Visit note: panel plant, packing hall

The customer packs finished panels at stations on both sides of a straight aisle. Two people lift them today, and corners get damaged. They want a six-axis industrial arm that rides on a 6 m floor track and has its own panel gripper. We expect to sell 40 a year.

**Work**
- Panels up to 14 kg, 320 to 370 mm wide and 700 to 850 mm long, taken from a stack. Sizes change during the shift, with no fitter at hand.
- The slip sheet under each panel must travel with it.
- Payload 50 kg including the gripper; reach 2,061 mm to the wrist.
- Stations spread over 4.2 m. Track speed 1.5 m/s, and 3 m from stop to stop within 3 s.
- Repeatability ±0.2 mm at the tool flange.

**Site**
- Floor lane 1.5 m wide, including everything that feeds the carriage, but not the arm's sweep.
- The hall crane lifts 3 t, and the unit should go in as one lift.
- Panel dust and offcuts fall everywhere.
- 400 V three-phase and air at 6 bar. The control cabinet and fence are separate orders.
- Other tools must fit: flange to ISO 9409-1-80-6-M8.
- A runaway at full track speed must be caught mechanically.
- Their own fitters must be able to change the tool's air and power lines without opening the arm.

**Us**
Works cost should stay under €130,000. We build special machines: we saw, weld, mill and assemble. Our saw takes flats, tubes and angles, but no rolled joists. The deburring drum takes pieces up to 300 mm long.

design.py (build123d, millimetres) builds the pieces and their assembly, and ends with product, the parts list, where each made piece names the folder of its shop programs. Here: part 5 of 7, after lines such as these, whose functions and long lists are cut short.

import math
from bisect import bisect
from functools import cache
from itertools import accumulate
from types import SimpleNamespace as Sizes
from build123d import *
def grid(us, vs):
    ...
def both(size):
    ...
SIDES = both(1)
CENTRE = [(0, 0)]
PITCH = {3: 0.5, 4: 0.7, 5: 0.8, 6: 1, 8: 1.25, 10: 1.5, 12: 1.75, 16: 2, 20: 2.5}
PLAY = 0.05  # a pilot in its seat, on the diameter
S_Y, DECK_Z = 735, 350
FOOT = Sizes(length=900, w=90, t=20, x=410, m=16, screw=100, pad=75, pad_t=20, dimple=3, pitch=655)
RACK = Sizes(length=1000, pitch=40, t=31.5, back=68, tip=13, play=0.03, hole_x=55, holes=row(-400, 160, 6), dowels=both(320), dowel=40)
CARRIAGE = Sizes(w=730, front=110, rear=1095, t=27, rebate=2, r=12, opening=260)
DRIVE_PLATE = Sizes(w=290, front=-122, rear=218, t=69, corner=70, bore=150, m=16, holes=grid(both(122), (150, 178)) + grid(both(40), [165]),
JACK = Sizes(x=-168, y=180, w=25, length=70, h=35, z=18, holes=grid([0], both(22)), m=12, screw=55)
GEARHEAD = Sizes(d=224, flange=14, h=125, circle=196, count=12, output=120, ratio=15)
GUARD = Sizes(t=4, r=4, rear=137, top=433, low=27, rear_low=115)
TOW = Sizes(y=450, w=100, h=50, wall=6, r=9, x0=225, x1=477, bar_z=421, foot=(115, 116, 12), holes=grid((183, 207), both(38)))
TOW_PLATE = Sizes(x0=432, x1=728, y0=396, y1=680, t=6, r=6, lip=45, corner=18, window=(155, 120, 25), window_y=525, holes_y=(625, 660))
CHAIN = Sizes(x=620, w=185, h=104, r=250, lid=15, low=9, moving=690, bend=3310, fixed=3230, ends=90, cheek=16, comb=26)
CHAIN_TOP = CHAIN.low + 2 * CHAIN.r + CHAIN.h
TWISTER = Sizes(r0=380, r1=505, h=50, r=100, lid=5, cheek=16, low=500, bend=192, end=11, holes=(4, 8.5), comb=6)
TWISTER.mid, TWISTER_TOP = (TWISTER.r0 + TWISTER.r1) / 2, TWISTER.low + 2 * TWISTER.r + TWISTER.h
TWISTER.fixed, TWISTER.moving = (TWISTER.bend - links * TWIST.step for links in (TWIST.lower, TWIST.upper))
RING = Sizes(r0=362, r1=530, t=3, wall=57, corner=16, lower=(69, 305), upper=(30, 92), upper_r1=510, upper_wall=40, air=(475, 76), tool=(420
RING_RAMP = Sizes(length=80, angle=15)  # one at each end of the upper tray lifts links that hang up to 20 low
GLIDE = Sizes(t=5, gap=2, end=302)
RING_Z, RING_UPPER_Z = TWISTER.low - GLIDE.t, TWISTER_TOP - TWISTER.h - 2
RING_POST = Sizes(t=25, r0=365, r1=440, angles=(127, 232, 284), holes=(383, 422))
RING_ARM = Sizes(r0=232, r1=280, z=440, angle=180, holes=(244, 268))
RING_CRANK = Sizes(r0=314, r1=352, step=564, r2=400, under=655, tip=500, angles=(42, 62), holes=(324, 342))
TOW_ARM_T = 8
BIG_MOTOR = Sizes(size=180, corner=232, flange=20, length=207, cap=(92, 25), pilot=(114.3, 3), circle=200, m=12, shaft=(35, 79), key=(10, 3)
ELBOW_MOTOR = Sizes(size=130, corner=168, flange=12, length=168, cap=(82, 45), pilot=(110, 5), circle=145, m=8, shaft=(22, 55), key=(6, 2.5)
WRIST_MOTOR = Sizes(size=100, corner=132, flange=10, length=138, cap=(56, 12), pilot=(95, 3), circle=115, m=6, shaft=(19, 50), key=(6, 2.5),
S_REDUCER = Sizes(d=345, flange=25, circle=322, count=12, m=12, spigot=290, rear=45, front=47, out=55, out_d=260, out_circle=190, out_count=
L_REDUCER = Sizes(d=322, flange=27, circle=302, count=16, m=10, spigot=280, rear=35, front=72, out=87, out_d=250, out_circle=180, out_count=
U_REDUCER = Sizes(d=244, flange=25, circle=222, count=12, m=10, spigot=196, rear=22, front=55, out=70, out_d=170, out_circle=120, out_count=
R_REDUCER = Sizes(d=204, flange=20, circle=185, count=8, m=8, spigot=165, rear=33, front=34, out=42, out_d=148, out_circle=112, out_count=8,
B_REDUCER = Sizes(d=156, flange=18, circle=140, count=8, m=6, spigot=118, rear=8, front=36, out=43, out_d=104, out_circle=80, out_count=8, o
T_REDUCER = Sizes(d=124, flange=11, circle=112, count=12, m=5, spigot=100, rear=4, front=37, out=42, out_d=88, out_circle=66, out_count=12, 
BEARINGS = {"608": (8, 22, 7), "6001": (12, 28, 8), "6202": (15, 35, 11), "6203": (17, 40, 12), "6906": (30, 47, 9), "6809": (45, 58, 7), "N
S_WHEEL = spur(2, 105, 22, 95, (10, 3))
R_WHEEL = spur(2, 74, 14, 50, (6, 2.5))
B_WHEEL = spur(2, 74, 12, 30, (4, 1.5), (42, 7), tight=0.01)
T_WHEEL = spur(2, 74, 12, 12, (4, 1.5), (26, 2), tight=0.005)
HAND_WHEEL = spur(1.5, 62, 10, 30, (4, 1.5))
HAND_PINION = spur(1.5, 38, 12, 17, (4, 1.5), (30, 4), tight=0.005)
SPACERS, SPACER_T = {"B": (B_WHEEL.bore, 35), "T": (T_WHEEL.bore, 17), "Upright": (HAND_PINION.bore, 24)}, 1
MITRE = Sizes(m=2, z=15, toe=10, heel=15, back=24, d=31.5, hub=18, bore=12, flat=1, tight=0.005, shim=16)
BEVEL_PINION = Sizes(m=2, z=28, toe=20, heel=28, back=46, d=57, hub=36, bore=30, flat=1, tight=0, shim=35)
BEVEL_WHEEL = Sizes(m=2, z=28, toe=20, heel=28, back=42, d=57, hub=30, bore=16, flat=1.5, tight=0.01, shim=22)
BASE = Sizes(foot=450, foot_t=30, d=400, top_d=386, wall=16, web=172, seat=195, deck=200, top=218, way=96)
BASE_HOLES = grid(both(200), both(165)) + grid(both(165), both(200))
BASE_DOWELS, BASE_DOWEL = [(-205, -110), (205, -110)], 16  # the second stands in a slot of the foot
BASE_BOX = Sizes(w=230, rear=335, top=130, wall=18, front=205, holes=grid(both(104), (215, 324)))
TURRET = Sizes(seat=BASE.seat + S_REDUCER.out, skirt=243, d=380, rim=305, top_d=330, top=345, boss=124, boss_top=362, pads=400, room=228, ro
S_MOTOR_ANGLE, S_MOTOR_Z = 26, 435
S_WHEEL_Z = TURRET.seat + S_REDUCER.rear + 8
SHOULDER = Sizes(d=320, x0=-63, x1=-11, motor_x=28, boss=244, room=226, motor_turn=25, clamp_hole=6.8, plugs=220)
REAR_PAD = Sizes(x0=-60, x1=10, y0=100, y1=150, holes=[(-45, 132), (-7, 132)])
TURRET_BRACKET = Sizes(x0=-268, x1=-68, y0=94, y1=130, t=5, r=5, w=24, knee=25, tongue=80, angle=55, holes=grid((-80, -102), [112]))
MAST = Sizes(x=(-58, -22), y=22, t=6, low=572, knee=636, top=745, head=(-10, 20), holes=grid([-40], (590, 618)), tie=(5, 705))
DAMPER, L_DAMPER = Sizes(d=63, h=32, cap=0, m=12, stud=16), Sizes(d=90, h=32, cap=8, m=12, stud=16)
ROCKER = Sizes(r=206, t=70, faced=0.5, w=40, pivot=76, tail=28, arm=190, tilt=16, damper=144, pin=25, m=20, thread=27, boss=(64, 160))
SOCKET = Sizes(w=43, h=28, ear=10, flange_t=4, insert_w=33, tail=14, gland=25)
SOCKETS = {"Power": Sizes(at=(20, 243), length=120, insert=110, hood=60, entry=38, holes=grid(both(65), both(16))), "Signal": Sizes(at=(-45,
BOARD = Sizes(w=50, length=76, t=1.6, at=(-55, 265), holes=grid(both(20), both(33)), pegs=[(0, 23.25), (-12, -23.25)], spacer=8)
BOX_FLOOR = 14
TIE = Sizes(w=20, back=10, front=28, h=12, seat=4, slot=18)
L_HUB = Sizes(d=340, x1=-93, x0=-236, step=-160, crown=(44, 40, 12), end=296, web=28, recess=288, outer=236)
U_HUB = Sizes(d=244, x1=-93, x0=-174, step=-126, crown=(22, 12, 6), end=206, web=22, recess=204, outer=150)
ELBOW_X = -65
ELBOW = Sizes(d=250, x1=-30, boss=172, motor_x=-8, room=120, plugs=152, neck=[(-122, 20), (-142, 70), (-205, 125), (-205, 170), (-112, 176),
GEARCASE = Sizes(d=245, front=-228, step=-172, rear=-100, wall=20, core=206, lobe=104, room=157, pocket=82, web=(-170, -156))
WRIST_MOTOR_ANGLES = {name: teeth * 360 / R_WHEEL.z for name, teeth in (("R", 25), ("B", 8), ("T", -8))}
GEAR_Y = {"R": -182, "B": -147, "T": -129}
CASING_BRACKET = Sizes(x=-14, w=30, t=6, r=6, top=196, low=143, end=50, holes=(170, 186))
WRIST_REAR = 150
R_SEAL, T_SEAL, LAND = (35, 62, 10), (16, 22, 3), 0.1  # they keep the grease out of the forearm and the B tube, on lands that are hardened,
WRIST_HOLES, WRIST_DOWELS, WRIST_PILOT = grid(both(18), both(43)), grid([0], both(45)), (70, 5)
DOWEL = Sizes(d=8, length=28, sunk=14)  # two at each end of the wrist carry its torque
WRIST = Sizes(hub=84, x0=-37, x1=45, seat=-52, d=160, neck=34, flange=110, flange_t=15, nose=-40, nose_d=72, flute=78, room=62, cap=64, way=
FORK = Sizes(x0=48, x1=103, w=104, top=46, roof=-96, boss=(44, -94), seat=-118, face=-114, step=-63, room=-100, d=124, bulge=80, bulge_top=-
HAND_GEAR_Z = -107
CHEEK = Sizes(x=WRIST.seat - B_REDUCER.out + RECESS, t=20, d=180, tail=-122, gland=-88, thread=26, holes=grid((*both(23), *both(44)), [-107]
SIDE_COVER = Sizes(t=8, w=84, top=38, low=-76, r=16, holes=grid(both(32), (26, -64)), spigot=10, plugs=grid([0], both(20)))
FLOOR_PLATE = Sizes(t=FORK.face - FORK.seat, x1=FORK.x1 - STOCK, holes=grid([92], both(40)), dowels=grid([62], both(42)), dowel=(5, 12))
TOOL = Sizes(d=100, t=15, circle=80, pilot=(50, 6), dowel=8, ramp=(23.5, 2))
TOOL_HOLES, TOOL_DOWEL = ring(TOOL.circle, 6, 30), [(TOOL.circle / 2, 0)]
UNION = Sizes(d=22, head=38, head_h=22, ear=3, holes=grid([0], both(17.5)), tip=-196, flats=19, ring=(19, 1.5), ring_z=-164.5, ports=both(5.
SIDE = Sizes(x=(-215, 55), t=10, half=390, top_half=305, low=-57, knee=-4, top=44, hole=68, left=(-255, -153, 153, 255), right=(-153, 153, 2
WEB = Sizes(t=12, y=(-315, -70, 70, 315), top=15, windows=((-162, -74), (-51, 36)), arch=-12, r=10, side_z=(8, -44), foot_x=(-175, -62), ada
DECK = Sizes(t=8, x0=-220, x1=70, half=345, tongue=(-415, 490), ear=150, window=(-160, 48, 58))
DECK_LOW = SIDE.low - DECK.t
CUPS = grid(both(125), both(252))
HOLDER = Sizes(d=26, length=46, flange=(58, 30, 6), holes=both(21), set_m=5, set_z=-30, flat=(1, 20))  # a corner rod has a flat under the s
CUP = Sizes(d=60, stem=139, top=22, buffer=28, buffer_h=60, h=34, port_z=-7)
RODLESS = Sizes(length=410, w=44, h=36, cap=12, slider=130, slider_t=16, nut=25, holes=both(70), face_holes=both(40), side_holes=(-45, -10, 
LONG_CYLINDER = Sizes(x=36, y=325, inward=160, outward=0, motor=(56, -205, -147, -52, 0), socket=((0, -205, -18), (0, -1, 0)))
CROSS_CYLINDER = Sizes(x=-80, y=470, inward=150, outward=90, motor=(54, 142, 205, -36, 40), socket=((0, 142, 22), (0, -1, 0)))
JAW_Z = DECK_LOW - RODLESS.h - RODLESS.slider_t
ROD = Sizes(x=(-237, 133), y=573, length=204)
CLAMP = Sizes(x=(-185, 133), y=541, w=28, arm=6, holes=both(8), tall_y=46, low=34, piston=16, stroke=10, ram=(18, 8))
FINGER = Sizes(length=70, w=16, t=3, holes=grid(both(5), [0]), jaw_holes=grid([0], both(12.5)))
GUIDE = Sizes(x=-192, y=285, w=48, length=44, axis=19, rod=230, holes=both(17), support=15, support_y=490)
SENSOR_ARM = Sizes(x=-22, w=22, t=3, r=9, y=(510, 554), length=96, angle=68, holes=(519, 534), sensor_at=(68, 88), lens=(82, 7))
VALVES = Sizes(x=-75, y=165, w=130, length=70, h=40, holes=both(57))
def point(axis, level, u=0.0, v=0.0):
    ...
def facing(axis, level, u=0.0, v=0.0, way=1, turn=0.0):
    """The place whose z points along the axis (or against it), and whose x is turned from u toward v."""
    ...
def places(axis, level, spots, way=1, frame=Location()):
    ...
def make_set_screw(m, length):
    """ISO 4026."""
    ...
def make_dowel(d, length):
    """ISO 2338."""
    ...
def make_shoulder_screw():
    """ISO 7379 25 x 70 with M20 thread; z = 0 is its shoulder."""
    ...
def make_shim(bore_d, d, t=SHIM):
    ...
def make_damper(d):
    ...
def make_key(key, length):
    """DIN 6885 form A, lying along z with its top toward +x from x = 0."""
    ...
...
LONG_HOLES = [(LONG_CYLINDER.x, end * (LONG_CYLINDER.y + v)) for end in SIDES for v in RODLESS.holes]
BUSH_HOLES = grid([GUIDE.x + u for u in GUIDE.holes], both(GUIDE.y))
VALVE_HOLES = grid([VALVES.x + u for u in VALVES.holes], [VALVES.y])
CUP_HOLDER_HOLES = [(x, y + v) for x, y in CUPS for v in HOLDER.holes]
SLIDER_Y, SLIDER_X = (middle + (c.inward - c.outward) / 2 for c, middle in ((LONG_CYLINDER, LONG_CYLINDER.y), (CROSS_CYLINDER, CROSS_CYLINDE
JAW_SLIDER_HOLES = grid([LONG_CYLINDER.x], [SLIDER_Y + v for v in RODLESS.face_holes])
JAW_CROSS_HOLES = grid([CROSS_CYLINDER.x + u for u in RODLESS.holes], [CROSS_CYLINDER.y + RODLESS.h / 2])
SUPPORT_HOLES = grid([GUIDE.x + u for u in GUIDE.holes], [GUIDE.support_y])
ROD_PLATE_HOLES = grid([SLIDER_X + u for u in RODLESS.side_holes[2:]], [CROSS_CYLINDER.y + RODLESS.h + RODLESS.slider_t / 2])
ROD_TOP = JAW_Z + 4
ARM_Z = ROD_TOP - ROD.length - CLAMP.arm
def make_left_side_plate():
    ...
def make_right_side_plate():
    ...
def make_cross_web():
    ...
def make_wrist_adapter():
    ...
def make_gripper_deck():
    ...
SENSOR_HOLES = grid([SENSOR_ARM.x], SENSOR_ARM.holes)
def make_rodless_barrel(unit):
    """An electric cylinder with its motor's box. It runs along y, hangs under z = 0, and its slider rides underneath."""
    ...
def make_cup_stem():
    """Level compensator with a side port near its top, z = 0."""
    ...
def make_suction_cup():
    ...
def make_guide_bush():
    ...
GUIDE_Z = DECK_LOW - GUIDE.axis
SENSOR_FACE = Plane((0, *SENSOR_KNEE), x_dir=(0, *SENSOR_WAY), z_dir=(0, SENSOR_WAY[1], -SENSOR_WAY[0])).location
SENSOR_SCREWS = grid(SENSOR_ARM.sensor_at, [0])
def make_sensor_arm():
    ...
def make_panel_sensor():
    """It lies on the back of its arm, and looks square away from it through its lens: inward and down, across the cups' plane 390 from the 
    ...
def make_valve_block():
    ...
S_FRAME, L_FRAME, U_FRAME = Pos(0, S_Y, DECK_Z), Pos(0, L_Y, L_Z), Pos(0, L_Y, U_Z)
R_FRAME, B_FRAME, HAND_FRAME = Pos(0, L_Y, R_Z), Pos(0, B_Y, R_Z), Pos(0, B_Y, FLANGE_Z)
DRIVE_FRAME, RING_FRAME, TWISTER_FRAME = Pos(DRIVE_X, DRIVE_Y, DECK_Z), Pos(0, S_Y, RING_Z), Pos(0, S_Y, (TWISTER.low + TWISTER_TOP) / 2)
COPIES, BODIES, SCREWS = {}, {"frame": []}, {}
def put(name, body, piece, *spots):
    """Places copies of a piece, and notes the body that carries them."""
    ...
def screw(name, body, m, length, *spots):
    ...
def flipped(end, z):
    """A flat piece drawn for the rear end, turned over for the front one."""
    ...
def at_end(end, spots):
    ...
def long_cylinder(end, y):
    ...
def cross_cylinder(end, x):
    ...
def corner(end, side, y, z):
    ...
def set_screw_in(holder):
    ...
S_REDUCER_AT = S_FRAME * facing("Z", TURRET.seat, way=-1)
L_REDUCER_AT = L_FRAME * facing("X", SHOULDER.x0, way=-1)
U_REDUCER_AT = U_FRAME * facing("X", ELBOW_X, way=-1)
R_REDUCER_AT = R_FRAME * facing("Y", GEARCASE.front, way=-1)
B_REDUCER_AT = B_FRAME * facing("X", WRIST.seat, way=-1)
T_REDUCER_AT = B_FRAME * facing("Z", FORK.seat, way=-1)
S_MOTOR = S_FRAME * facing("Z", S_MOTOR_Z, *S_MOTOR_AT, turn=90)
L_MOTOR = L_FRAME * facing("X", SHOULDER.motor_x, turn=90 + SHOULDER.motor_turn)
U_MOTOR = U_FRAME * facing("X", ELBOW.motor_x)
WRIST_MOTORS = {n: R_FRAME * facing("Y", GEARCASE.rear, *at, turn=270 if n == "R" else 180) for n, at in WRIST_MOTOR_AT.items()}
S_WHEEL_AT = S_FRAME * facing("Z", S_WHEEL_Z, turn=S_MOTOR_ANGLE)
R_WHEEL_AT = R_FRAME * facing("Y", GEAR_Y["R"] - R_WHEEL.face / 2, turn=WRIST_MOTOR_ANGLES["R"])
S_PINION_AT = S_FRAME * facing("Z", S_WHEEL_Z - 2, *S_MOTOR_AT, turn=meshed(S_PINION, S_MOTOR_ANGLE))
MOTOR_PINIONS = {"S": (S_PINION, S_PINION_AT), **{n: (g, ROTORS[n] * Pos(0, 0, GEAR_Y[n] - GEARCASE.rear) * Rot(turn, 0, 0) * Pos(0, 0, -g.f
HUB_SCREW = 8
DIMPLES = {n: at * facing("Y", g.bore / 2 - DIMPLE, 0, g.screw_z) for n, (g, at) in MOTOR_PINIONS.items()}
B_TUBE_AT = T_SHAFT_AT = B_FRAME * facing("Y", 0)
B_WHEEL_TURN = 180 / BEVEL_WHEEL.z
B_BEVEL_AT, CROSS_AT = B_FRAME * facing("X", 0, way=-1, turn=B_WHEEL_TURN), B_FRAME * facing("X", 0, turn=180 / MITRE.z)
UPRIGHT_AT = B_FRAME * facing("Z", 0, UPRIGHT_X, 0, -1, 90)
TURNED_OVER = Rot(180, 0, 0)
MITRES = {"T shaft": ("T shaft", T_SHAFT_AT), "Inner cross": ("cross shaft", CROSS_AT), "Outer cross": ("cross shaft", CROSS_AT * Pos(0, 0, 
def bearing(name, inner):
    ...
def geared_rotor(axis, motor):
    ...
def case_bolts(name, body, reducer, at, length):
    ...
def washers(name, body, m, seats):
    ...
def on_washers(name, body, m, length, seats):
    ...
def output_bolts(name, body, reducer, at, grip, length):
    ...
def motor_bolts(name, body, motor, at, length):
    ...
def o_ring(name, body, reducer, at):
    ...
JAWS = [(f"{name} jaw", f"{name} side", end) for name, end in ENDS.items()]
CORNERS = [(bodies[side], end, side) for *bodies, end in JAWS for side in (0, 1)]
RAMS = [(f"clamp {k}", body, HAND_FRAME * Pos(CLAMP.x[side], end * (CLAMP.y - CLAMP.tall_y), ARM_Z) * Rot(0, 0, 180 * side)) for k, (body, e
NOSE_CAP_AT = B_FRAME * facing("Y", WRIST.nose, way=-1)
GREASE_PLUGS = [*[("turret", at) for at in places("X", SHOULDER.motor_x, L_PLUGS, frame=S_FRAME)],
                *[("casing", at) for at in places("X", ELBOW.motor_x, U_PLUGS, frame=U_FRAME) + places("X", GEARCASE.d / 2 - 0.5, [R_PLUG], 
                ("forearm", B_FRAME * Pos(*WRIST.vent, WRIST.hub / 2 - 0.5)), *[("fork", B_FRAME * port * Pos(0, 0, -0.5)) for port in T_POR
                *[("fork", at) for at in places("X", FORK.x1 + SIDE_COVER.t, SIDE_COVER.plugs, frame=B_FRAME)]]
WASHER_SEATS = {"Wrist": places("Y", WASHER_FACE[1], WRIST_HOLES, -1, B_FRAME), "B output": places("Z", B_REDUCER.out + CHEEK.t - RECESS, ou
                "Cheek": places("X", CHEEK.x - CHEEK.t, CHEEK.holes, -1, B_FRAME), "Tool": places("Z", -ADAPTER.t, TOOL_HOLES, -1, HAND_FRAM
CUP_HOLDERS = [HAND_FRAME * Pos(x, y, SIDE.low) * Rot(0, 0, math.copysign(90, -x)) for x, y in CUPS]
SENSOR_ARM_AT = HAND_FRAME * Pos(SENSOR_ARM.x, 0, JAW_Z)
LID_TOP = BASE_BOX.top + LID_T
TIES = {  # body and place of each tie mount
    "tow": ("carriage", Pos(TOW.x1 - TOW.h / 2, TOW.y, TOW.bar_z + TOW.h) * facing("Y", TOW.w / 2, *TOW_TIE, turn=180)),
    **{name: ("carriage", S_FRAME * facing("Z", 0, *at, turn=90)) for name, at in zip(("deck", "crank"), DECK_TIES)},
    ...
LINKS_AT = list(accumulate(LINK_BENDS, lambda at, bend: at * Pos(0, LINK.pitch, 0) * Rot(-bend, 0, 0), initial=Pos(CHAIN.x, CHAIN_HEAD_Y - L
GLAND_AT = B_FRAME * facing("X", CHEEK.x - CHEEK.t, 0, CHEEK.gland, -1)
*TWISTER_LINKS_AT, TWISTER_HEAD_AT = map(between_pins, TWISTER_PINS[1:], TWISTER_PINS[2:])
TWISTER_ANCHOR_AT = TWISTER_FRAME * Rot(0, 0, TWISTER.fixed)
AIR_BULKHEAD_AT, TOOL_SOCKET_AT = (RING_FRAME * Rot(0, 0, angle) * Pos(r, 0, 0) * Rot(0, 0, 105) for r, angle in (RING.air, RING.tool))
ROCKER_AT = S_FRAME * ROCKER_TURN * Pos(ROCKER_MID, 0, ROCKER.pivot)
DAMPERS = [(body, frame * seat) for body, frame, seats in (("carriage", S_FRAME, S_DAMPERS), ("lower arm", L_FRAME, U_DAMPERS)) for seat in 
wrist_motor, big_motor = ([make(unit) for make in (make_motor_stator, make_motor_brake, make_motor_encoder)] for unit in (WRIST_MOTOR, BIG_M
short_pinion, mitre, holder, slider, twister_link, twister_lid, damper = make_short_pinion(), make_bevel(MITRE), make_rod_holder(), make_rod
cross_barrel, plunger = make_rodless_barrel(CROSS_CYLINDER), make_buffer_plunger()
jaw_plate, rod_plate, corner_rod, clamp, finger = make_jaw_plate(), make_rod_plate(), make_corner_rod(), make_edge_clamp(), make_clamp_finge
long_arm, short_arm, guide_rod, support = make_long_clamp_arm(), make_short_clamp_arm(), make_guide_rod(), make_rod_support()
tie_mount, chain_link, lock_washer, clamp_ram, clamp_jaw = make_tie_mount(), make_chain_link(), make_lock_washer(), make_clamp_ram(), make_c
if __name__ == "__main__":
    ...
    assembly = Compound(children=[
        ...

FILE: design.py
        *screw("Guard screw", "carriage", 5, 12, *[p for side in SIDES for p in places("X", side * (DRIVE_PLATE.w / 2 + GUARD.t), GUARD_HOLES, side, DRIVE_FRAME)]),  # Guard screw
        *put("Tow foot", "carriage", make_tow_foot(), Pos(0, TOW.y, DECK_Z)),  # Tow foot
        *screw("Tow screw", "carriage", 10, 35, *places("Z", TOW.foot[2], TOW_HOLES, frame=S_FRAME)),  # Tow screw
        *put("Tow post", "carriage", make_tow_post(), Pos(TOW.x0 + TOW.h / 2, TOW.y, TOW_POST_Z)),  # Tow post
        *put("Tow bar", "carriage", make_tow_bar(), facing("X", TOW.x0, TOW.y, TOW.bar_z + TOW.h / 2, turn=90)),  # Tow bar
        *put("Tow upright", "carriage", make_tow_upright(), Pos(TOW.x1 - TOW.h / 2, TOW.y, TOW.bar_z + TOW.h)),  # Tow upright
        *put("Tow plate", "carriage", make_tow_plate(), Pos(0, 0, CHAIN_TOP)),  # Tow plate
        *put("Chain head", "carriage", make_chain_head(), Pos(CHAIN.x, 0, CHAIN_TOP - CHAIN.h / 2)),  # Chain head
        *[p for k, at in enumerate(LINKS_AT, 1) for p in put("Chain link", f"link {k}", chain_link, at)],  # Chain link
        *screw("Chain screw", "carriage", 8, 25, *places("Z", CHAIN_TOP + TOW_PLATE.t, TOW_PLATE_HOLES)),  # Chain screw
        *put("Ring post", "carriage", make_ring_post(), *[S_FRAME * Rot(0, 0, a) for a in RING_POST.angles]),  # Ring post
        *put("Ring arm", "carriage", make_ring_arm(), S_FRAME * Rot(0, 0, RING_ARM.angle)),  # Ring arm
        *put("Ring crank", "carriage", make_ring_crank(), *[S_FRAME * Rot(0, 0, a) for a in RING_CRANK.angles]),  # Ring crank
        *screw("Ring screw", "carriage", 8, 35, *places("Z", 9 - CARRIAGE.t, RING_HOLES, -1, S_FRAME)),  # Ring screw
        *put("Ring floor", "carriage", make_ring_floor(), RING_FRAME),  # Ring floor
        *put("Ring outer wall", "carriage", make_ring_outer_wall(), RING_FRAME),  # Ring outer wall
        *put("Ring inner wall", "carriage", make_ring_inner_wall(), RING_FRAME),  # Ring inner wall
        *put("Ring upper floor", "carriage", make_ring_upper_floor(), Pos(0, S_Y, RING_UPPER_Z)),  # Ring upper floor
        *put("Ring upper wall", "carriage", make_ring_upper_wall(), Pos(0, S_Y, RING_UPPER_Z)),  # Ring upper wall
        *put("Ring ramp", "carriage", make_ring_ramp(), *[Pos(0, S_Y, RING_UPPER_Z - RING.t) * Rot(0, 0, angle) * Pos(RING.r0 + RING_RAMP_W / 2, 0, 0) * Rot(0, 0, 90 - 90 * way) * Rot(-RING_RAMP.angle, 0, 0) * Pos(0, 0, RING.t) for angle, way in zip(RING.upper, SIDES)]),  # Ring ramp
        *put("Glide strip", "carriage", make_glide_strip(), RING_FRAME),  # Glide strip
        *screw("Glide screw", "carriage", 5, 8, *places("Z", GLIDE.t, GLIDE_HOLES, frame=RING_FRAME)),  # Glide screw
        *put("Air bulkhead", "carriage", make_air_bulkhead(), AIR_BULKHEAD_AT),  # Air bulkhead
        *put("Tool socket", "carriage", make_tool_socket(), TOOL_SOCKET_AT),  # Tool socket
        *put("Twister anchor", "carriage", make_twister_anchor(), TWISTER_ANCHOR_AT),  # Twister anchor
        *screw("Twister anchor screw", "carriage", 6, 20, *places("Z", -RING.t, TWISTER_ANCHOR_HOLES, -1, RING_FRAME)),  # Twister anchor screw
        *[p for k, at in enumerate(TWISTER_LINKS_AT, 1) for p in put("Twister link", f"twister {k}", twister_link, at)],  # Twister link
        *[p for k, at in enumerate(TWISTER_LINKS_AT, 1) for p in put("Twister lid", f"twister {k}", twister_lid, at)],  # Twister lid
        *put("Twister head", "turret", make_twister_head(), TWISTER_HEAD_AT),  # Twister head
        *screw("Twister head screw", "turret", 6, 20, *places("Z", TURRET.pads + TOW_ARM_T, TWISTER_HEAD_HOLES, frame=S_FRAME)),  # Twister head screw
        *put("Base", "carriage", make_base(), S_FRAME),  # Base
        *put("Base dowel", "carriage", make_dowel(BASE_DOWEL, 40), *places("Z", -20, BASE_DOWELS, frame=S_FRAME)),  # Base dowel
        *screw("Base screw", "carriage", 20, 55, *places("Z", BASE.foot_t, BASE_HOLES, frame=S_FRAME)),  # Base screw
        *put("Stop rocker", "rocker", make_stop_rocker(), S_FRAME * LEANS[-1]),  # Stop rocker
        *put("Rocker screw", "carriage", make_shoulder_screw(), ROCKER_AT * facing("X", -ROCKER.t / 2)),  # Rocker screw
        *[p for body, at in DAMPERS for p in put("Damper", body, damper, at)],  # Damper
        *put("L damper", "turret", make_damper(L_DAMPER), *[S_FRAME * seat for seat in L_DAMPERS]),  # L damper
        *put("Board spacer", "carriage", make_board_spacer(), *places("Z", BOX_FLOOR, BOARD_HOLES, frame=S_FRAME)),  # Board spacer
        *put("Backup board", "carriage", make_backup_board(), S_FRAME * Pos(*BOARD.at, BOX_FLOOR + BOARD.spacer)),  # Backup board
        *screw("Board screw", "carriage", 3, 6, *places("Z", BOX_FLOOR + BOARD.spacer + BOARD.t, BOARD_HOLES, frame=S_FRAME)),  # Board screw
        *put("Base lid", "carriage", make_base_lid(), S_FRAME * Pos(0, 0, BASE_BOX.top)),  # Base lid
        *screw("Lid screw", "carriage", 6, 16, *places("Z", LID_TOP, BASE_BOX.holes, frame=S_FRAME)),  # Lid screw
        *put("Power socket", "carriage", make_panel_socket(SOCKETS["Power"]), S_FRAME * Pos(*SOCKETS["Power"].at, LID_TOP)),  # Power socket
        *put("Signal socket", "carriage", make_panel_socket(SOCKETS["Signal"]), S_FRAME * Pos(*SOCKETS["Signal"].at, LID_TOP)),  # Signal socket
        *screw("Socket screw", "carriage", 4, 8, *places("Z", LID_TOP + SOCKET.flange_t, SOCKET_HOLES, frame=S_FRAME)),  # Socket screw
        *put("Power hood", "carriage", make_hood(SOCKETS["Power"]), S_FRAME * Pos(*SOCKETS["Power"].at, LID_TOP + SOCKET.h)),  # Power hood
        *put("Signal hood", "carriage", make_hood(SOCKETS["Signal"]), S_FRAME * Pos(*SOCKETS["Signal"].at, LID_TOP + SOCKET.h)),  # Signal hood
        *put("Locking lever", "carriage", make_locking_lever(), *[S_FRAME * facing("Z", LID_TOP + SOCKET.h, *size.at, turn=turn) * Pos(size.length / 2, 0, 0) for size in SOCKETS.values() for turn in (0, 180)]),  # Locking lever
        *put("Turret bracket", "turret", make_turret_bracket(), S_FRAME * Pos(0, 0, TURRET.top)),  # Turret bracket
        *screw("Turret bracket screw", "turret", 6, 16, *places("Z", TURRET.top + TURRET_BRACKET.t, TURRET_BRACKET.holes, frame=S_FRAME)),  # Turret bracket screw
        *put("Harness mast", "turret", make_harness_mast(), S_FRAME),  # Harness mast
        *screw("Mast screw", "turret", 8, 16, *places("Y", MAST.y + MAST.t, MAST.holes, frame=S_FRAME)),  # Mast screw
        *put("Casing bracket", "casing", make_casing_bracket(), U_FRAME),  # Casing bracket
        *screw("Casing bracket screw", "casing", 6, 16, *places("Y", GEARCASE.rear + CASING_BRACKET.t, CASING_BRACKET_HOLES, frame=U_FRAME)),  # Casing bracket screw
        *put("Cable gland", "fork", make_cable_gland(), GLAND_AT),  # Cable gland
        *[p for body, at in TIES.values() for p in put("Tie mount", body, tie_mount, at)],  # Tie mount
        *[p for body, at in TIES.values() for p in screw("Tie screw", body, 6, 12, at * Pos(0, 0, TIE.seat))],  # Tie screw
        *put("S carrier", "carriage", make_reducer_carrier(S_REDUCER), S_REDUCER_AT),  # S carrier
        *output_bolts("S output screw", "carriage", S_REDUCER, S_REDUCER_AT, BASE.seat - BASE.web, 45),  # S output screw
        *put("Harness bush", "carriage", make_harness_bush(), S_FRAME * Pos(0, 0, TURRET.boss_top)),  # Harness bush
        *put("S case", "turret", make_reducer_case(S_REDUCER), S_REDUCER_AT),  # S case
        *o_ring("S O-ring", "turret", S_REDUCER, S_REDUCER_AT),  # S O-ring
        *case_bolts("S case screw", "turret", S_REDUCER, S_REDUCER_AT, 45),  # S case screw
        *put("S input", "S wheel", make_input_sleeve(S_REDUCER, S_WHEEL, TURRET.seat - S_WHEEL_Z), S_FRAME * facing("Z", TURRET.seat, way=-1, turn=S_MOTOR_ANGLE)),  # S input
        *put("S wheel", "S wheel", make_s_wheel(), S_WHEEL_AT),  # S wheel
        *put("S spiral ring", "S wheel", make_spiral_ring(S_WHEEL.bore), S_WHEEL_AT * Pos(0, 0, S_WHEEL.face)),  # S spiral ring
        *put("Turret", "turret", make_turret(), S_FRAME),  # Turret
        *put("S seal", "turret", make_lip_seal(*TURRET.seal), S_FRAME * Pos(0, 0, TURRET.room_top)),  # S seal
        *put("S nipple", "turret", make_grease_nipple(), *places("Z", TURRET.top, TURRET_NIPPLES, frame=S_FRAME)),  # S nipple
        *put("S motor", "turret", big_motor[0], S_MOTOR),  # S motor
        *geared_rotor("S", BIG_MOTOR),  # S rotor
        *put("S brake", "turret", big_motor[1], S_MOTOR),  # S brake
        *put("S encoder", "turret", big_motor[2], S_MOTOR),  # S encoder
        *put("S pinion", "S rotor", make_s_pinion(), S_PINION_AT),  # S pinion
        *motor_bolts("S motor screw", "turret", BIG_MOTOR, S_MOTOR, 40),  # S motor screw
        *put("Rear driver", "turret", make_rear_driver(), S_FRAME * Pos(0, 0, TURRET.pads)),  # Rear driver
        *screw("Driver screw", "turret", 8, 20, *places("Z", TURRET.pads + TOW_ARM_T, REAR_PAD.holes, frame=S_FRAME)),  # Driver screw
        *put("L case", "turret", make_reducer_case(L_REDUCER), L_REDUCER_AT),  # L case
        *o_ring("L O-ring", "turret", L_REDUCER, L_REDUCER_AT),  # L O-ring
        *case_bolts("L case screw", "turret", L_REDUCER, L_REDUCER_AT, 35),  # L case screw
        *put("L input", "L rotor", make_input_gear(L_REDUCER, BIG_MOTOR, SHOULDER.x0 - SHOULDER.motor_x), L_REDUCER_AT),  # L input
        *put("L carrier", "lower arm", make_reducer_carrier(L_REDUCER), L_REDUCER_AT),  # L carrier
        *put("L motor", "turret", big_motor[0], L_MOTOR),  # L motor
        *put("L rotor", "L rotor", make_motor_rotor(BIG_MOTOR), L_FRAME * facing("X", SHOULDER.motor_x)),  # L rotor
        *put("L brake", "turret", big_motor[1], L_MOTOR),  # L brake
        *put("L encoder", "turret", big_motor[2], L_MOTOR),  # L encoder
        *motor_bolts("L motor screw", "turret", BIG_MOTOR, L_MOTOR, 40),  # L motor screw
        *put("Lower arm", "lower arm", make_lower_arm(), L_FRAME),  # Lower arm
        *output_bolts("L output screw", "lower arm", L_REDUCER, L_REDUCER_AT, L_HUB.web, 50),  # L output screw
        *put("U carrier", "lower arm", make_reducer_carrier(U_REDUCER), U_REDUCER_AT),  # U carrier
        *output_bolts("U output screw", "lower arm", U_REDUCER, U_REDUCER_AT, U_HUB.web, 40),  # U output screw
        *put("U case", "casing", make_reducer_case(U_REDUCER), U_REDUCER_AT),  # U case
        *o_ring("U O-ring", "casing", U_REDUCER, U_REDUCER_AT),  # U O-ring
        *case_bolts("U case screw", "casing", U_REDUCER, U_REDUCER_AT, 35),  # U case screw
        *put("U input", "U rotor", make_input_gear(U_REDUCER, ELBOW_MOTOR, ELBOW_X - ELBOW.motor_x), U_REDUCER_AT),  # U input
        *put("Casing", "casing", make_casing(), U_FRAME),  # Casing
        *put("R nipple", "casing", make_grease_nipple(), U_FRAME * facing("Y", GEARCASE.front, *R_NIPPLE, -1)),  # R nipple
        *put("U motor", "casing", make_motor_stator(ELBOW_MOTOR), U_MOTOR),  # U motor
        *put("U rotor", "U rotor", make_motor_rotor(ELBOW_MOTOR), U_MOTOR),  # U rotor
        *put("U brake", "casing", make_motor_brake(ELBOW_MOTOR), U_MOTOR),  # U brake
        *put("U encoder", "casing", make_motor_encoder(ELBOW_MOTOR), U_MOTOR),  # U encoder
        *motor_bolts("U motor screw", "casing", ELBOW_MOTOR, U_MOTOR, 30),  # U motor screw
        *put("R motor", "casing", wrist_motor[0], WRIST_MOTORS["R"]),  # R motor
        *geared_rotor("R", WRIST_MOTOR),  # R rotor
        *put("R brake", "casing", wrist_motor[1], WRIST_MOTORS["R"]),  # R brake
        *put("R encoder", "casing", wrist_motor[2], WRIST_MOTORS["R"]),  # R encoder
        *motor_bolts("R motor screw", "casing", WRIST_MOTOR, WRIST_MOTORS["R"], 20),  # R motor screw
        *put("B motor", "casing", wrist_motor[0], WRIST_MOTORS["B"]),  # B motor
        *geared_rotor("B", WRIST_MOTOR),  # B rotor
        *put("B brake", "casing", wrist_motor[1], WRIST_MOTORS["B"]),  # B brake
        *put("B encoder", "casing", wrist_motor[2], WRIST_MOTORS["B"]),  # B encoder
        *motor_bolts("B motor screw", "casing", WRIST_MOTOR, WRIST_MOTORS["B"], 20),  # B motor screw
        *put("T motor", "casing", wrist_motor[0], WRIST_MOTORS["T"]),  # T motor
        *geared_rotor("T", WRIST_MOTOR),  # T rotor
        *put("T brake", "casing", wrist_motor[1], WRIST_MOTORS["T"]),  # T brake
        *put("T encoder", "casing", wrist_motor[2], WRIST_MOTORS["T"]),  # T encoder
        *motor_bolts("T motor screw", "casing", WRIST_MOTOR, WRIST_MOTORS["T"], 20),  # T motor screw
        *put("Long pinion", "R rotor", make_long_pinion(), MOTOR_PINIONS["R"][1]),  # Long pinion
        *[p for n in "BT" for p in put("Short pinion", f"{n} rotor", short_pinion, MOTOR_PINIONS[n][1])],  # Short pinion

        *[p for n, at in DIMPLES.items() for p in put("Hub screw", f"{n} rotor", make_set_screw(MOTOR_PINIONS[n][0].screw, HUB_SCREW), at * Pos(0, 0, HUB_SCREW))],  # Hub screw
        *[p for body, at in GREASE_PLUGS for p in put("Grease plug", body, make_set_screw(8, 8), at)],  # Grease plug
        *put("R case", "casing", make_reducer_case(R_REDUCER), R_REDUCER_AT),  # R case
        *o_ring("R O-ring", "casing", R_REDUCER, R_REDUCER_AT),  # R O-ring
        *case_bolts("R case screw", "casing", R_REDUCER, R_REDUCER_AT, 25),  # R case screw
        *put("R input", "R wheel", make_input_sleeve(R_REDUCER, R_WHEEL, GEARCASE.front - GEAR_Y["R"] + R_WHEEL.face / 2), R_FRAME * facing("Y", GEARCASE.front, way=-1, turn=WRIST_MOTOR_ANGLES["R"])),  # R input
        *put("R wheel", "R wheel", make_r_wheel(), R_WHEEL_AT),  # R wheel
        *put("R spiral ring", "R wheel", make_spiral_ring(R_WHEEL.bore), R_WHEEL_AT * Pos(0, 0, R_WHEEL.face)),  # R spiral ring
        *put("R carrier", "forearm", make_reducer_carrier(R_REDUCER), R_REDUCER_AT),  # R carrier
        *screw("R output screw", "forearm", R_REDUCER.out_m, 80, *places("Z", 11 - R_REDUCER.rear, output_screws(R_REDUCER), -1, R_REDUCER_AT)),  # R output screw
        *put("Bearing web", "casing", make_bearing_web(), R_FRAME * facing("Y", GEARCASE.web[0], turn=WRIST_MOTOR_ANGLES["R"])),  # Bearing web
        *put("Web screw", "casing", make_set_screw(8, 30), R_FRAME * Pos(0, WEB_SCREW_Y, R_REDUCER.spigot / 2 - PLAY - WEB_DOG.depth + 30)),  # Web screw
        *put("Forearm", "forearm", make_forearm(), R_FRAME),  # Forearm
        *put("R seal", "forearm", make_lip_seal(R_SEAL[0] - LAND, *R_SEAL[1:]), R_FRAME * facing("Y", R_SEAL_Y, way=-1)),  # R seal
        *put("B tube", "B tube", make_b_tube(), B_TUBE_AT),  # B tube
        *put("B key", "B tube", make_key(B_WHEEL.key, B_TUBE.key), B_TUBE_AT * Pos(B_WHEEL.bore / 2, 0, B_KEY_Z)),  # B key
        *put("B wheel", "B tube", make_b_wheel(), B_TUBE_AT * Pos(0, 0, B_TUBE.end) * TURNED_OVER),  # B wheel
        *put("B spacer", "B tube", make_shim(*SPACERS["B"], SPACER_T), B_TUBE_AT * Pos(0, 0, B_TUBE.end - gear_length(B_WHEEL))),  # B spacer
        *put("B bevel pinion", "B tube", make_bevel(BEVEL_PINION), B_TUBE_AT),  # B bevel pinion
        *put("Pinion shim", "B tube", make_shim(BEVEL_PINION.bore, BEVEL_PINION.shim), B_TUBE_AT * Pos(0, 0, BEVEL_PINION.back)),  # Pinion shim
        *put("B circlip", "forearm", make_circlip(BEARINGS["6906"][1]), B_TUBE_AT * Pos(0, 0, BEVEL_PINION.back) * TURNED_OVER),  # B circlip
        *put("T seal", "B tube", make_rod_seal(), B_TUBE_AT * Pos(0, 0, B_TUBE.end) * TURNED_OVER),  # T seal
        *put("T shaft", "T shaft", make_t_shaft(), T_SHAFT_AT),  # T shaft
        *put("Steady bush", "T shaft", make_steady_bush(), T_SHAFT_AT * Pos(0, 0, STEADY.z)),  # Steady bush
        *put("T key", "T shaft", make_key(T_WHEEL.key, T_SHAFT.key), T_SHAFT_AT * Pos(T_WHEEL.bore / 2, 0, T_KEY_Z)),  # T key
        *put("T wheel", "T shaft", make_t_wheel(), T_SHAFT_AT * Pos(0, 0, T_SHAFT.rear)),  # T wheel
        *put("T spacer", "T shaft", make_shim(*SPACERS["T"], SPACER_T), T_SHAFT_AT * Pos(0, 0, T_SHAFT.rear + gear_length(T_WHEEL) + SPACER_T)),  # T spacer
        *put("T shaft mitre", "T shaft", mitre, T_SHAFT_AT),  # T shaft mitre
        *put("Wrist body", "forearm", make_wrist_body(), B_FRAME),  # Wrist body
        *washers("Wrist washer", "forearm", 8, WASHER_SEATS["Wrist"]),  # Wrist washer
        *on_washers("Wrist screw", "forearm", 8, 35, WASHER_SEATS["Wrist"]),  # Wrist screw
        *put("Wrist dowel", "forearm", make_dowel(DOWEL.d, DOWEL.length), *places("Y", WRIST_REAR + DOWEL.sunk, WRIST_DOWELS, -1, B_FRAME)),  # Wrist dowel
        *put("Nose cap", "forearm", make_nose_cap(), NOSE_CAP_AT),  # Nose cap
        *put("Cross shaft", "cross shaft", make_cross_shaft(), CROSS_AT),  # Cross shaft
        *put("Cross circlip", "forearm", make_circlip(BEARINGS["6202"][1]), CROSS_AT * Pos(0, 0, CROSS_CLIP_X)),  # Cross circlip
        *put("Inner cross mitre", "cross shaft", mitre, CROSS_AT),  # Inner cross mitre
        *put("Outer cross mitre", "cross shaft", mitre, MITRES["Outer cross"][1]),  # Outer cross mitre
        *put("B case", "forearm", make_reducer_case(B_REDUCER), B_REDUCER_AT),  # B case
        *o_ring("B O-ring", "forearm", B_REDUCER, B_REDUCER_AT),  # B O-ring
        *case_bolts("B case screw", "forearm", B_REDUCER, B_REDUCER_AT, 25),  # B case screw
        *put("B input", "B input", make_bevel_input(), B_FRAME * facing("X", WRIST.seat, way=-1, turn=B_WHEEL_TURN)),  # B input
        *put("B bevel wheel", "B input", make_bevel(BEVEL_WHEEL), B_BEVEL_AT),  # B bevel wheel
        *put("Wheel shim", "B input", make_shim(BEVEL_WHEEL.bore, BEVEL_WHEEL.shim), B_BEVEL_AT * Pos(0, 0, BEVEL_WHEEL.back)),  # Wheel shim
        *put("B carrier", "fork", make_reducer_carrier(B_REDUCER), B_REDUCER_AT),  # B carrier
        *put("Fork", "fork", make_fork(), B_FRAME),  # Fork
        *put("Fork cheek", "fork", make_fork_cheek(), B_FRAME),  # Fork cheek
        *washers("B output washer", "fork", 8, WASHER_SEATS["B output"]),  # B output washer
        *on_washers("B output screw", "fork", 8, 30, WASHER_SEATS["B output"]),  # B output screw
        *washers("Cheek washer", "fork", 10, WASHER_SEATS["Cheek"]),  # Cheek washer
        *on_washers("Cheek screw", "fork", 10, 45, WASHER_SEATS["Cheek"]),  # Cheek screw
        *put("Cheek dowel", "fork", make_dowel(DOWEL.d, DOWEL.length), *places("X", CHEEK.x + DOWEL.sunk, CHEEK.dowels, -1, B_FRAME)),  # Cheek dowel
        *put("Side cover", "fork", make_side_cover(), B_FRAME * Pos(FORK.x1, 0, 0)),  # Side cover
        *screw("Side cover screw", "fork", 5, 12, *places("X", FORK.x1 + SIDE_COVER.t - 5, SIDE_COVER.holes, frame=B_FRAME)),  # Side cover screw
        *put("Floor plate", "fork", make_floor_plate(), B_FRAME * Pos(0, 0, FORK.seat)),  # Floor plate
        *screw("Floor plate screw", "fork", 4, 12, *places("Z", FORK.seat, FLOOR_PLATE.holes, -1, B_FRAME)),  # Floor plate screw
        *put("Floor dowel", "fork", make_dowel(*FLOOR_PLATE.dowel), *places("Z", FORK.seat, FLOOR_PLATE.dowels, frame=B_FRAME)),  # Floor dowel
        *put("Upright shaft", "upright shaft", make_upright_shaft(), UPRIGHT_AT),  # Upright shaft
        *put("Upright circlip", "fork", make_circlip(BEARINGS["6203"][1]), UPRIGHT_AT * Pos(0, 0, -UPRIGHT_CLIP_Z)),  # Upright circlip
        *put("Upright mitre", "upright shaft", mitre, UPRIGHT_AT),  # Upright mitre
        *[p for body, at in MITRES.values() for p in put("Mitre shim", body, make_shim(MITRE.bore, MITRE.shim), at * Pos(0, 0, MITRE.back))],  # Mitre shim
        *put("Upright key", "upright shaft", make_key(HAND_PINION.key, UPRIGHT_KEY[1]), UPRIGHT_AT * Pos(HAND_PINION.bore / 2, 0, UPRIGHT_KEY[0])),  # Upright key
        *put("Hand pinion", "upright shaft", make_hand_pinion(), UPRIGHT_AT * Pos(0, 0, UPRIGHT_END) * TURNED_OVER),  # Hand pinion
        *put("Upright spacer", "upright shaft", make_shim(*SPACERS["Upright"], SPACER_T), UPRIGHT_AT * Pos(0, 0, UPRIGHT_END - gear_length(HAND_PINION))),  # Upright spacer
        *put("Hand wheel", "T input", make_hand_wheel(), B_FRAME * Pos(0, 0, HAND_GEAR_Z - HAND_WHEEL.face / 2)),  # Hand wheel
        *put("T input", "T input", make_input_sleeve(T_REDUCER, HAND_WHEEL, FORK.seat - HAND_GEAR_Z + HAND_WHEEL.face / 2), T_REDUCER_AT),  # T input
        *put("T case", "fork", make_reducer_case(T_REDUCER), T_REDUCER_AT),  # T case
        *o_ring("T O-ring", "fork", T_REDUCER, T_REDUCER_AT),  # T O-ring
        *case_bolts("T case screw", "fork", T_REDUCER, T_REDUCER_AT, 20),  # T case screw
        *put("T carrier", "hand", make_reducer_carrier(T_REDUCER), T_REDUCER_AT),  # T carrier
        *put("Tool flange", "hand", make_tool_flange(), HAND_FRAME),  # Tool flange
        *output_bolts("T output screw", "hand", T_REDUCER, T_REDUCER_AT, TOOL.t - 6, 16),  # T output screw
        *put("Union stator", "fork", make_union_stator(), B_FRAME),  # Union stator
        *put("Union rotor", "hand", make_union_rotor(), B_FRAME),  # Union rotor
        *put("Union O-ring", "hand", make_o_ring(*UNION.ring), B_FRAME * Pos(0, 0, UNION.ring_z)),  # Union O-ring
        *screw("Union screw", "fork", 4, 8, *places("Z", FORK.boss[1] + UNION.ear, UNION.holes, frame=B_FRAME)),  # Union screw
        *bearing("B front", True),  # B front bearing inner
        *bearing("B front", False),  # B front bearing outer
        *bearing("B rear", True),  # B rear bearing inner
        *bearing("B rear", False),  # B rear bearing outer
        *bearing("T front", True),  # T front bearing inner
        *bearing("T front", False),  # T front bearing outer
        *bearing("T rear", True),  # T rear bearing inner
        *bearing("T rear", False),  # T rear bearing outer
        *bearing("Cross inner", True),  # Cross inner bearing inner
        *bearing("Cross inner", False),  # Cross inner bearing outer
        *bearing("Cross outer", True),  # Cross outer bearing inner
        *bearing("Cross outer", False),  # Cross outer bearing outer
        *bearing("Fork", True),  # Fork bearing inner
        *bearing("Fork", False),  # Fork bearing outer
        *bearing("Upright top", True),  # Upright top bearing inner
        *bearing("Upright top", False),  # Upright top bearing outer
        *bearing("Upright low", True),  # Upright low bearing inner
        *bearing("Upright low", False),  # Upright low bearing outer
        *put("Tool dowel", "hand", make_dowel(TOOL.dowel, 20), *places("Z", -12, TOOL_DOWEL, frame=HAND_FRAME)),  # Tool dowel
        *put("Wrist adapter", "hand", make_wrist_adapter(), HAND_FRAME),  # Wrist adapter
        *washers("Tool washer", "hand", 8, WASHER_SEATS["Tool"]),  # Tool washer
        *on_washers("Tool screw", "hand", 8, 30, WASHER_SEATS["Tool"]),  # Tool screw
        *put("Cross web", "hand", make_cross_web(), *places("Z", 0, grid([0], WEB.y), frame=HAND_FRAME)),  # Cross web
        *screw("Adapter screw", "hand", 8, 25, *[p for end in SIDES for p in places("Y", end * (ADAPTER_Y + WEB.t), ADAPTER_HOLES, end, HAND_FRAME)]),  # Adapter screw
        *put("Left side plate", "hand", make_left_side_plate(), HAND_FRAME * Pos(SIDE.x[0], 0, 0)),  # Left side plate
        *put("Right side plate", "hand", make_right_side_plate(), HAND_FRAME * Pos(SIDE.x[1], 0, 0)),  # Right side plate
        *screw("Side plate screw", "hand", 6, 20, *places("X", SIDE.x[0], SIDE_HOLES, -1, HAND_FRAME), *places("X", SIDE.x[1] + SIDE.t, SIDE_HOLES, 1, HAND_FRAME)),  # Side plate screw
        *put("Gripper deck", "hand", make_gripper_deck(), HAND_FRAME * Pos(0, 0, SIDE.low)),  # Gripper deck
        *screw("Deck screw", "hand", 6, 20, *places("Z", DECK_LOW, DECK_HOLES, -1, HAND_FRAME)),  # Deck screw
        *put("Valve block", "hand", make_valve_block(), HAND_FRAME * Pos(VALVES.x, VALVES.y, SIDE.low)),  # Valve block
        *screw("Valve screw", "hand", 5, 20, *places("Z", SIDE.low + 14, VALVE_HOLES, frame=HAND_FRAME)),  # Valve screw
        *put("Cup holder", "hand", holder, *CUP_HOLDERS),  # Cup holder
        *screw("Cup holder screw", "hand", 5, 12, *places("Z", SIDE.low + HOLDER.flange[2], CUP_HOLDER_HOLES, frame=HAND_FRAME)),  # Cup holder screw
        *put("Cup stem", "hand", make_cup_stem(), *[HAND_FRAME * Pos(x, y, SIDE.low + CUP.top) * Rot(0, 0, 180 * (y < 0)) for x, y in CUPS]),  # Cup stem
        *put("Stem set screw", "hand", make_set_screw(HOLDER.set_m, HOLDER.set_m), *map(set_screw_in, CUP_HOLDERS)),  # Stem set screw
        *put("Suction cup", "hand", make_suction_cup(), *places("Z", SIDE.low + CUP.top - CUP.stem - CUP.buffer_h, CUPS, frame=HAND_FRAME)),  # Suction cup
        *put("Long cylinder", "hand", make_rodless_barrel(LONG_CYLINDER), *[long_cylinder(end, LONG_CYLINDER.y) for end in SIDES]),  # Long cylinder
        *screw("Long cylinder screw", "hand", 6, 14, *places("Z", SIDE.low, LONG_HOLES, frame=HAND_FRAME)),  # Long cylinder screw
        *put("Guide bush", "hand", make_guide_bush(), *places("Z", DECK_LOW, grid([GUIDE.x], both(GUIDE.y)), frame=HAND_FRAME)),  # Guide bush
        *screw("Bush screw", "hand", 5, 45, *places("Z", DECK_LOW - 2 * GUIDE.axis, BUSH_HOLES, -1, HAND_FRAME)),  # Bush screw
        *[p for jaw, _, end in JAWS for p in put("Long slider", jaw, slider, long_cylinder(end, SLIDER_Y))],  # Long slider
        *[p for jaw, _, end in JAWS for p in put("Jaw plate", jaw, jaw_plate, flipped(end, JAW_Z - DECK.t / 2))],  # Jaw plate
        *[p for jaw, _, end in JAWS for p in screw("Jaw screw", jaw, 6, 16, *places("Z", JAW_Z - DECK.t, at_end(end, JAW_SLIDER_HOLES), -1, HAND_FRAME))],  # Jaw screw
        *[p for jaw, _, end in JAWS for p in put("Rod support", jaw, support, HAND_FRAME * Pos(GUIDE.x, end * GUIDE.support_y, JAW_Z))],  # Rod support
        *[p for jaw, _, end in JAWS for p in screw("Support screw", jaw, 5, 14, *places("Z", JAW_Z + 8, at_end(end, SUPPORT_HOLES), frame=HAND_FRAME))],  # Support screw
        *[p for jaw, _, end in JAWS for p in put("Guide rod", jaw, guide_rod, HAND_FRAME * facing("Y", end * (GUIDE.support_y - GUIDE.support / 2), GUIDE.x, GUIDE_Z, -end))],  # Guide rod
        *[p for jaw, _, end in JAWS for p in screw("Guide rod screw", jaw, 8, 25, HAND_FRAME * facing("Y", end * (GUIDE.support_y + GUIDE.support / 2), GUIDE.x, GUIDE_Z, end))],  # Guide rod screw
        *[p for jaw, _, end in JAWS for p in put("Cross cylinder", jaw, cross_barrel, cross_cylinder(end, CROSS_CYLINDER.x))],  # Cross cylinder
        *[p for jaw, _, end in JAWS for p in screw("Cross cylinder screw", jaw, 6, 14, *places("Z", JAW_Z, at_end(end, JAW_CROSS_HOLES), frame=HAND_FRAME))],  # Cross cylinder screw
        *[p for _, side, end in JAWS for p in put("Cross slider", side, slider, cross_cylinder(end, SLIDER_X))],  # Cross slider
        *[p for _, side, end in JAWS for p in put("Rod plate", side, rod_plate, flipped(end, JAW_Z - DECK.t / 2))],  # Rod plate
        *[p for _, side, end in JAWS for p in screw("Rod plate screw", side, 5, 16, *places("Z", JAW_Z, at_end(end, ROD_PLATE_HOLES), frame=HAND_FRAME))],  # Rod plate screw
        *[p for body, end, side in CORNERS for p in put("Rod holder", body, holder, corner(end, side, ROD.y, JAW_Z))],  # Rod holder
        *[p for body, end, side in CORNERS for p in screw("Rod holder screw", body, 5, 12, *places("Z", HOLDER.flange[2], grid(HOLDER.holes, [0]), frame=corner(end, side, ROD.y, JAW_Z)))],  # Rod holder screw
        *[p for body, end, side in CORNERS for p in put("Rod set screw", body, make_set_screw(HOLDER.set_m, HOLDER.set_m + HOLDER.flat[0]), set_screw_in(corner(end, side, ROD.y, JAW_Z)))],  # Rod set screw
        *[p for body, end, side in CORNERS for p in put("Corner rod", body, corner_rod, corner(end, side, ROD.y, ROD_TOP - ROD.length))],  # Corner rod
        *[p for jaw, _, end in JAWS for p in put("Long clamp arm", jaw, long_arm, flipped(end, ARM_Z + CLAMP.arm / 2))],  # Long clamp arm
        *[p for _, side, end in JAWS for p in put("Short clamp arm", side, short_arm, flipped(end, ARM_Z + CLAMP.arm / 2))],  # Short clamp arm
        *[p for body, end, side in CORNERS for p in screw("Arm screw", body, 8, 20, corner(end, side, ROD.y, ARM_Z) * TURNED_OVER)],  # Arm screw
        *[p for body, end, side in CORNERS for p in put("Edge clamp", body, clamp, corner(end, side, CLAMP.y, ARM_Z))],  # Edge clamp
        *[p for body, end, side in CORNERS for p in screw("Clamp screw", body, 4, 12, *places("Z", CLAMP.arm, grid(CLAMP.holes, [0]), frame=corner(end, side, CLAMP.y, ARM_Z)))],  # Clamp screw
        *[p for ram, _, at in RAMS for p in put("Clamp ram", ram, clamp_ram, at)],  # Clamp ram
        *[p for _, body, at in RAMS for p in put("Clamp jaw", body, clamp_jaw, at * Pos(0, 0, -CLAMP.low))],  # Clamp jaw
        *[p for _, body, at in RAMS for p in screw("Clamp jaw screw", body, 3, 8, *places("Z", -CLAMP.low - FINGER.t, FINGER.jaw_holes, -1, at))],  # Clamp jaw screw
        *[p for ram, _, at in RAMS for p in put("Clamp finger", ram, finger, at * Pos(0, 0, -CLAMP.low - FINGER.t))],  # Clamp finger
        *[p for ram, _, at in RAMS for p in screw("Finger screw", ram, 3, 8, *places("Z", -CLAMP.low - 2 * FINGER.t, FINGER.holes, -1, at))],  # Finger screw
        *put("Sensor arm", "front side", make_sensor_arm(), SENSOR_ARM_AT),  # Sensor arm
        *screw("Sensor arm screw", "front side", 4, 10, *places("Z", JAW_Z + SENSOR_ARM.t, at_end(-1, SENSOR_HOLES), frame=HAND_FRAME)),  # Sensor arm screw
        *put("Panel sensor", "front side", make_panel_sensor(), SENSOR_ARM_AT * SENSOR_FACE * Pos(0, 0, -SENSOR_ARM.t)),  # Panel sensor
        *screw("Sensor screw", "front side", 3, 8, *places("Z", 0, SENSOR_SCREWS, frame=SENSOR_ARM_AT * SENSOR_FACE)),  # Sensor screw
    ])

    # ======== Pieces
    BLUE, YELLOW, GREY, GREEN, PURPLE, MAGENTA, CYAN = "#0f66c4 paint", "#e6e214 paint", "#c4c2da paint", "#14701c paint", "#6410c4 paint", "#b818b0 paint", "#38b4bc paint"
    STEEL, ALLOY, IRON, CAST_ALLOY, GEAR_STEEL = "mild steel S235", "aluminium 6061-T6", "ductile iron", "aluminium A356", "case-hardening steel 16MnCr5"

    def made(material, finish, *names):
        return {name: {"folder": name.lower().replace(" ", "_"), "material": material, "finish": finish} for name in names}

    def bought(what, finish, grams, material="steel", threads=()):
        return {"bought": what, "finish": finish, "material": material, "grams": grams, **({"threads": list(threads)} if threads else {})}

    def threads(axis, m, a, b, spots=CENTRE, male=False, pitch=None):
        return [{"male": male, "d": m, "pitch": pitch or PITCH[m], "from": list(point(axis, a, *spot)), "to": list(point(axis, b, *spot))} for spot in spots]

    def servo(axis, kilowatts, kg, finish=BLUE):
        what = f"AC servo motor 400 V {kilowatts} kW at 1500 rpm, 4500 at most, with shaft seal, 24 V spring brake and absolute encoder"
        return {f"{axis} {part}": bought(what, finish if part == "motor" else "steel", round(kg * share)) for part, share in (("motor", 620), ("rotor", 280), ("brake", 90), ("encoder", 10))}

    def reducer(axis, r, kg, bearings="main bearings"):
        what = f"{'hollow ' * (axis in 'SRT')}cycloidal reducer {r.d}, {r.ratio}:1, with {bearings} and seal"
        tapped_holes = threads("Z", r.out_m, r.out, r.out - output_depth(r), output_screws(r)) * (r is not R_REDUCER)
        return {f"{axis} case": bought(what, BLUE, round(kg * 290)), f"{axis} carrier": bought(what, BLUE, round(kg * 660), threads=tapped_holes), f"{axis} input": bought(what, "steel", round(kg * 50))}

    GEARHEAD_NAME, RACK_NAME, CYLINDER_NAME = f"planetary reducer {GEARHEAD.ratio}:1 with flange output", f"roller pinion rack set, pitch {RACK.pitch}, hardened and ground", "rodless electric cylinder 24 V 30 W with ball screw, encoder and CANopen drive, stroke {}"
    GUIDE_NAME, CHAIN_NAME, UNION_NAME = "profile rail guide size 45 with runner blocks", f"covered energy chain {CHAIN.w} x {CHAIN.h} R{CHAIN.r} with end brackets", "rotary union with slip ring, 1 air way, 2 contacts 10 A and 2 for CAN"
    TWISTER_NAME = f"covered twister chain {TWISTER.r1 - TWISTER.r0} x {TWISTER.h} R{TWISTER.r} with end brackets"
    CYLINDERS = {name: CYLINDER_NAME.format(unit.inward + unit.outward) for name, unit in (("Long", LONG_CYLINDER), ("Cross", CROSS_CYLINDER))}
    CLAMP_NAME = f"guided air cylinder {CLAMP.piston} x {CLAMP.stroke}, single acting, drawn in by a 50 N spring"
    barrel_threads = threads("Z", 6, 0, -7.5, grid([0], RODLESS.holes)) + [t for s in SIDES for t in threads("X", 6, s * RODLESS.w / 2, s * (RODLESS.w / 2 - 8.5), grid(RODLESS.holes, [-RODLESS.h / 2]))]
    slider_face = -RODLESS.h - RODLESS.slider_t
    slider_threads = threads("Z", 6, slider_face, slider_face + 11, grid([0], RODLESS.face_holes)) + [t for s in SIDES for t in threads("X", 5, s * RODLESS.w / 2, s * (RODLESS.w / 2 - 11), grid(RODLESS.side_holes, [slider_face + RODLESS.slider_t / 2]))]
    stem_end = -CUP.stem - CUP.buffer_h
    pieces = {
        **made(STEEL, GREY, "Foot bar", "Beam flange", "Beam web", "Stiffener", "Lifting lug", "End member", "Brace", "Left seat", "Right seat", "Anchor strap", "Anchor rib", "Switch shelf", "Level pad"),
        **made(STEEL, GREY, "Floor strap", "Stand tie", "Stand rail", "Stand sill", "Stand leg", "Upper tray", "Tray ramp", "Lower tray", "Anchor pad", "Tow foot", "Tow post", "Tow bar", "Tow upright", "Tow plate", "Ring post", "Ring arm", "Ring crank"),
        **made(STEEL, YELLOW, "Rail cover", "Stop block", "Buffer block", "Ring floor", "Ring outer wall", "Ring inner wall", "Ring upper floor", "Ring upper wall", "Ring ramp"),
        **made(STEEL, GREEN, "Cover post", "Skirt plate"),
        **made(STEEL, PURPLE, "Carriage plate"),
        **made(STEEL, CYAN, "Drive plate", "Jack block", "Brush arm"),
        **made(STEEL, "#d01818 paint", "Switch dog"),
        **made("PC", "clear", "Drive guard"),
        **made(STEEL, "blackened steel", "Rear driver"),
        **made("steel C45", "blackened steel", "Stop rocker"),
        **made("acetal (POM)", "#28dc14 plastic", "Glide strip"), **made("acetal (POM)", "white plastic", "Steady bush"),
        **made(IRON, BLUE, "Base", "Turret", "Lower arm"),
        **made(CAST_ALLOY, BLUE, "Casing", "Forearm", "Wrist body", "Fork"),
        **made(ALLOY, BLUE, "Fork cheek", "Side cover", "Nose cap"),
        **made(STEEL, BLUE, "Base lid", "Turret bracket", "Harness mast", "Casing bracket", "Tool flange", "Floor plate"),
        **made(ALLOY, "aluminium", "Bearing web", "Cross web", "Wrist adapter", "Gripper deck", "Jaw plate", "Rod plate", "Long clamp arm", "Short clamp arm", "Rod support"),
        **made(ALLOY, "#8e8c9e paint", "Left side plate", "Right side plate"),
        **made("wear steel 450 HB", "zinc steel", "Clamp jaw", "Clamp finger", "Sensor arm"),
        **made(STEEL, "#30c020 paint", "Corner rod"),
        **made("steel C45", "steel", "B tube"),
        **made("alloy steel 42CrMo4", "steel", "T shaft", "Cross shaft", "Upright shaft"),
        **made("hardened shaft steel", "steel", "Guide rod"),
        **made(GEAR_STEEL, "steel", "S wheel", "S pinion", "R wheel", "B wheel", "T wheel", "Short pinion", "Long pinion", "Hand wheel", "Hand pinion"),
        **made("FR4", "green", "Backup board"),
        # Cap screws are class 12.9, torqued, with thread locker; those whose holes reach a gear room, and the plugs, go in with sealant.
        # On aluminium the wrist's screws stand on washers of 300 HV, and are torqued to 22 kN (M8) and 38 kN (M10), which press with 175 MPa at most; other screws on aluminium get a third of their full torque.
        # Motors, union, forearm, cheek, side cover, floor plate, tool flange and lid are bedded on liquid gasket
        **{name: {"bought": f"ISO4762 M{m}x{length}"} for name, (m, length) in SCREWS.items()},
        "Level screw": {"bought": f"ISO4017 M{FOOT.m}x{FOOT.screw}"}, "Lock nut": {"bought": f"ISO4032 M{FOOT.m}"}, "Jack screw": {"bought": f"ISO4017 M{JACK.m}x{JACK.screw}"}, "Jack nut": {"bought": f"ISO4032 M{JACK.m}"},
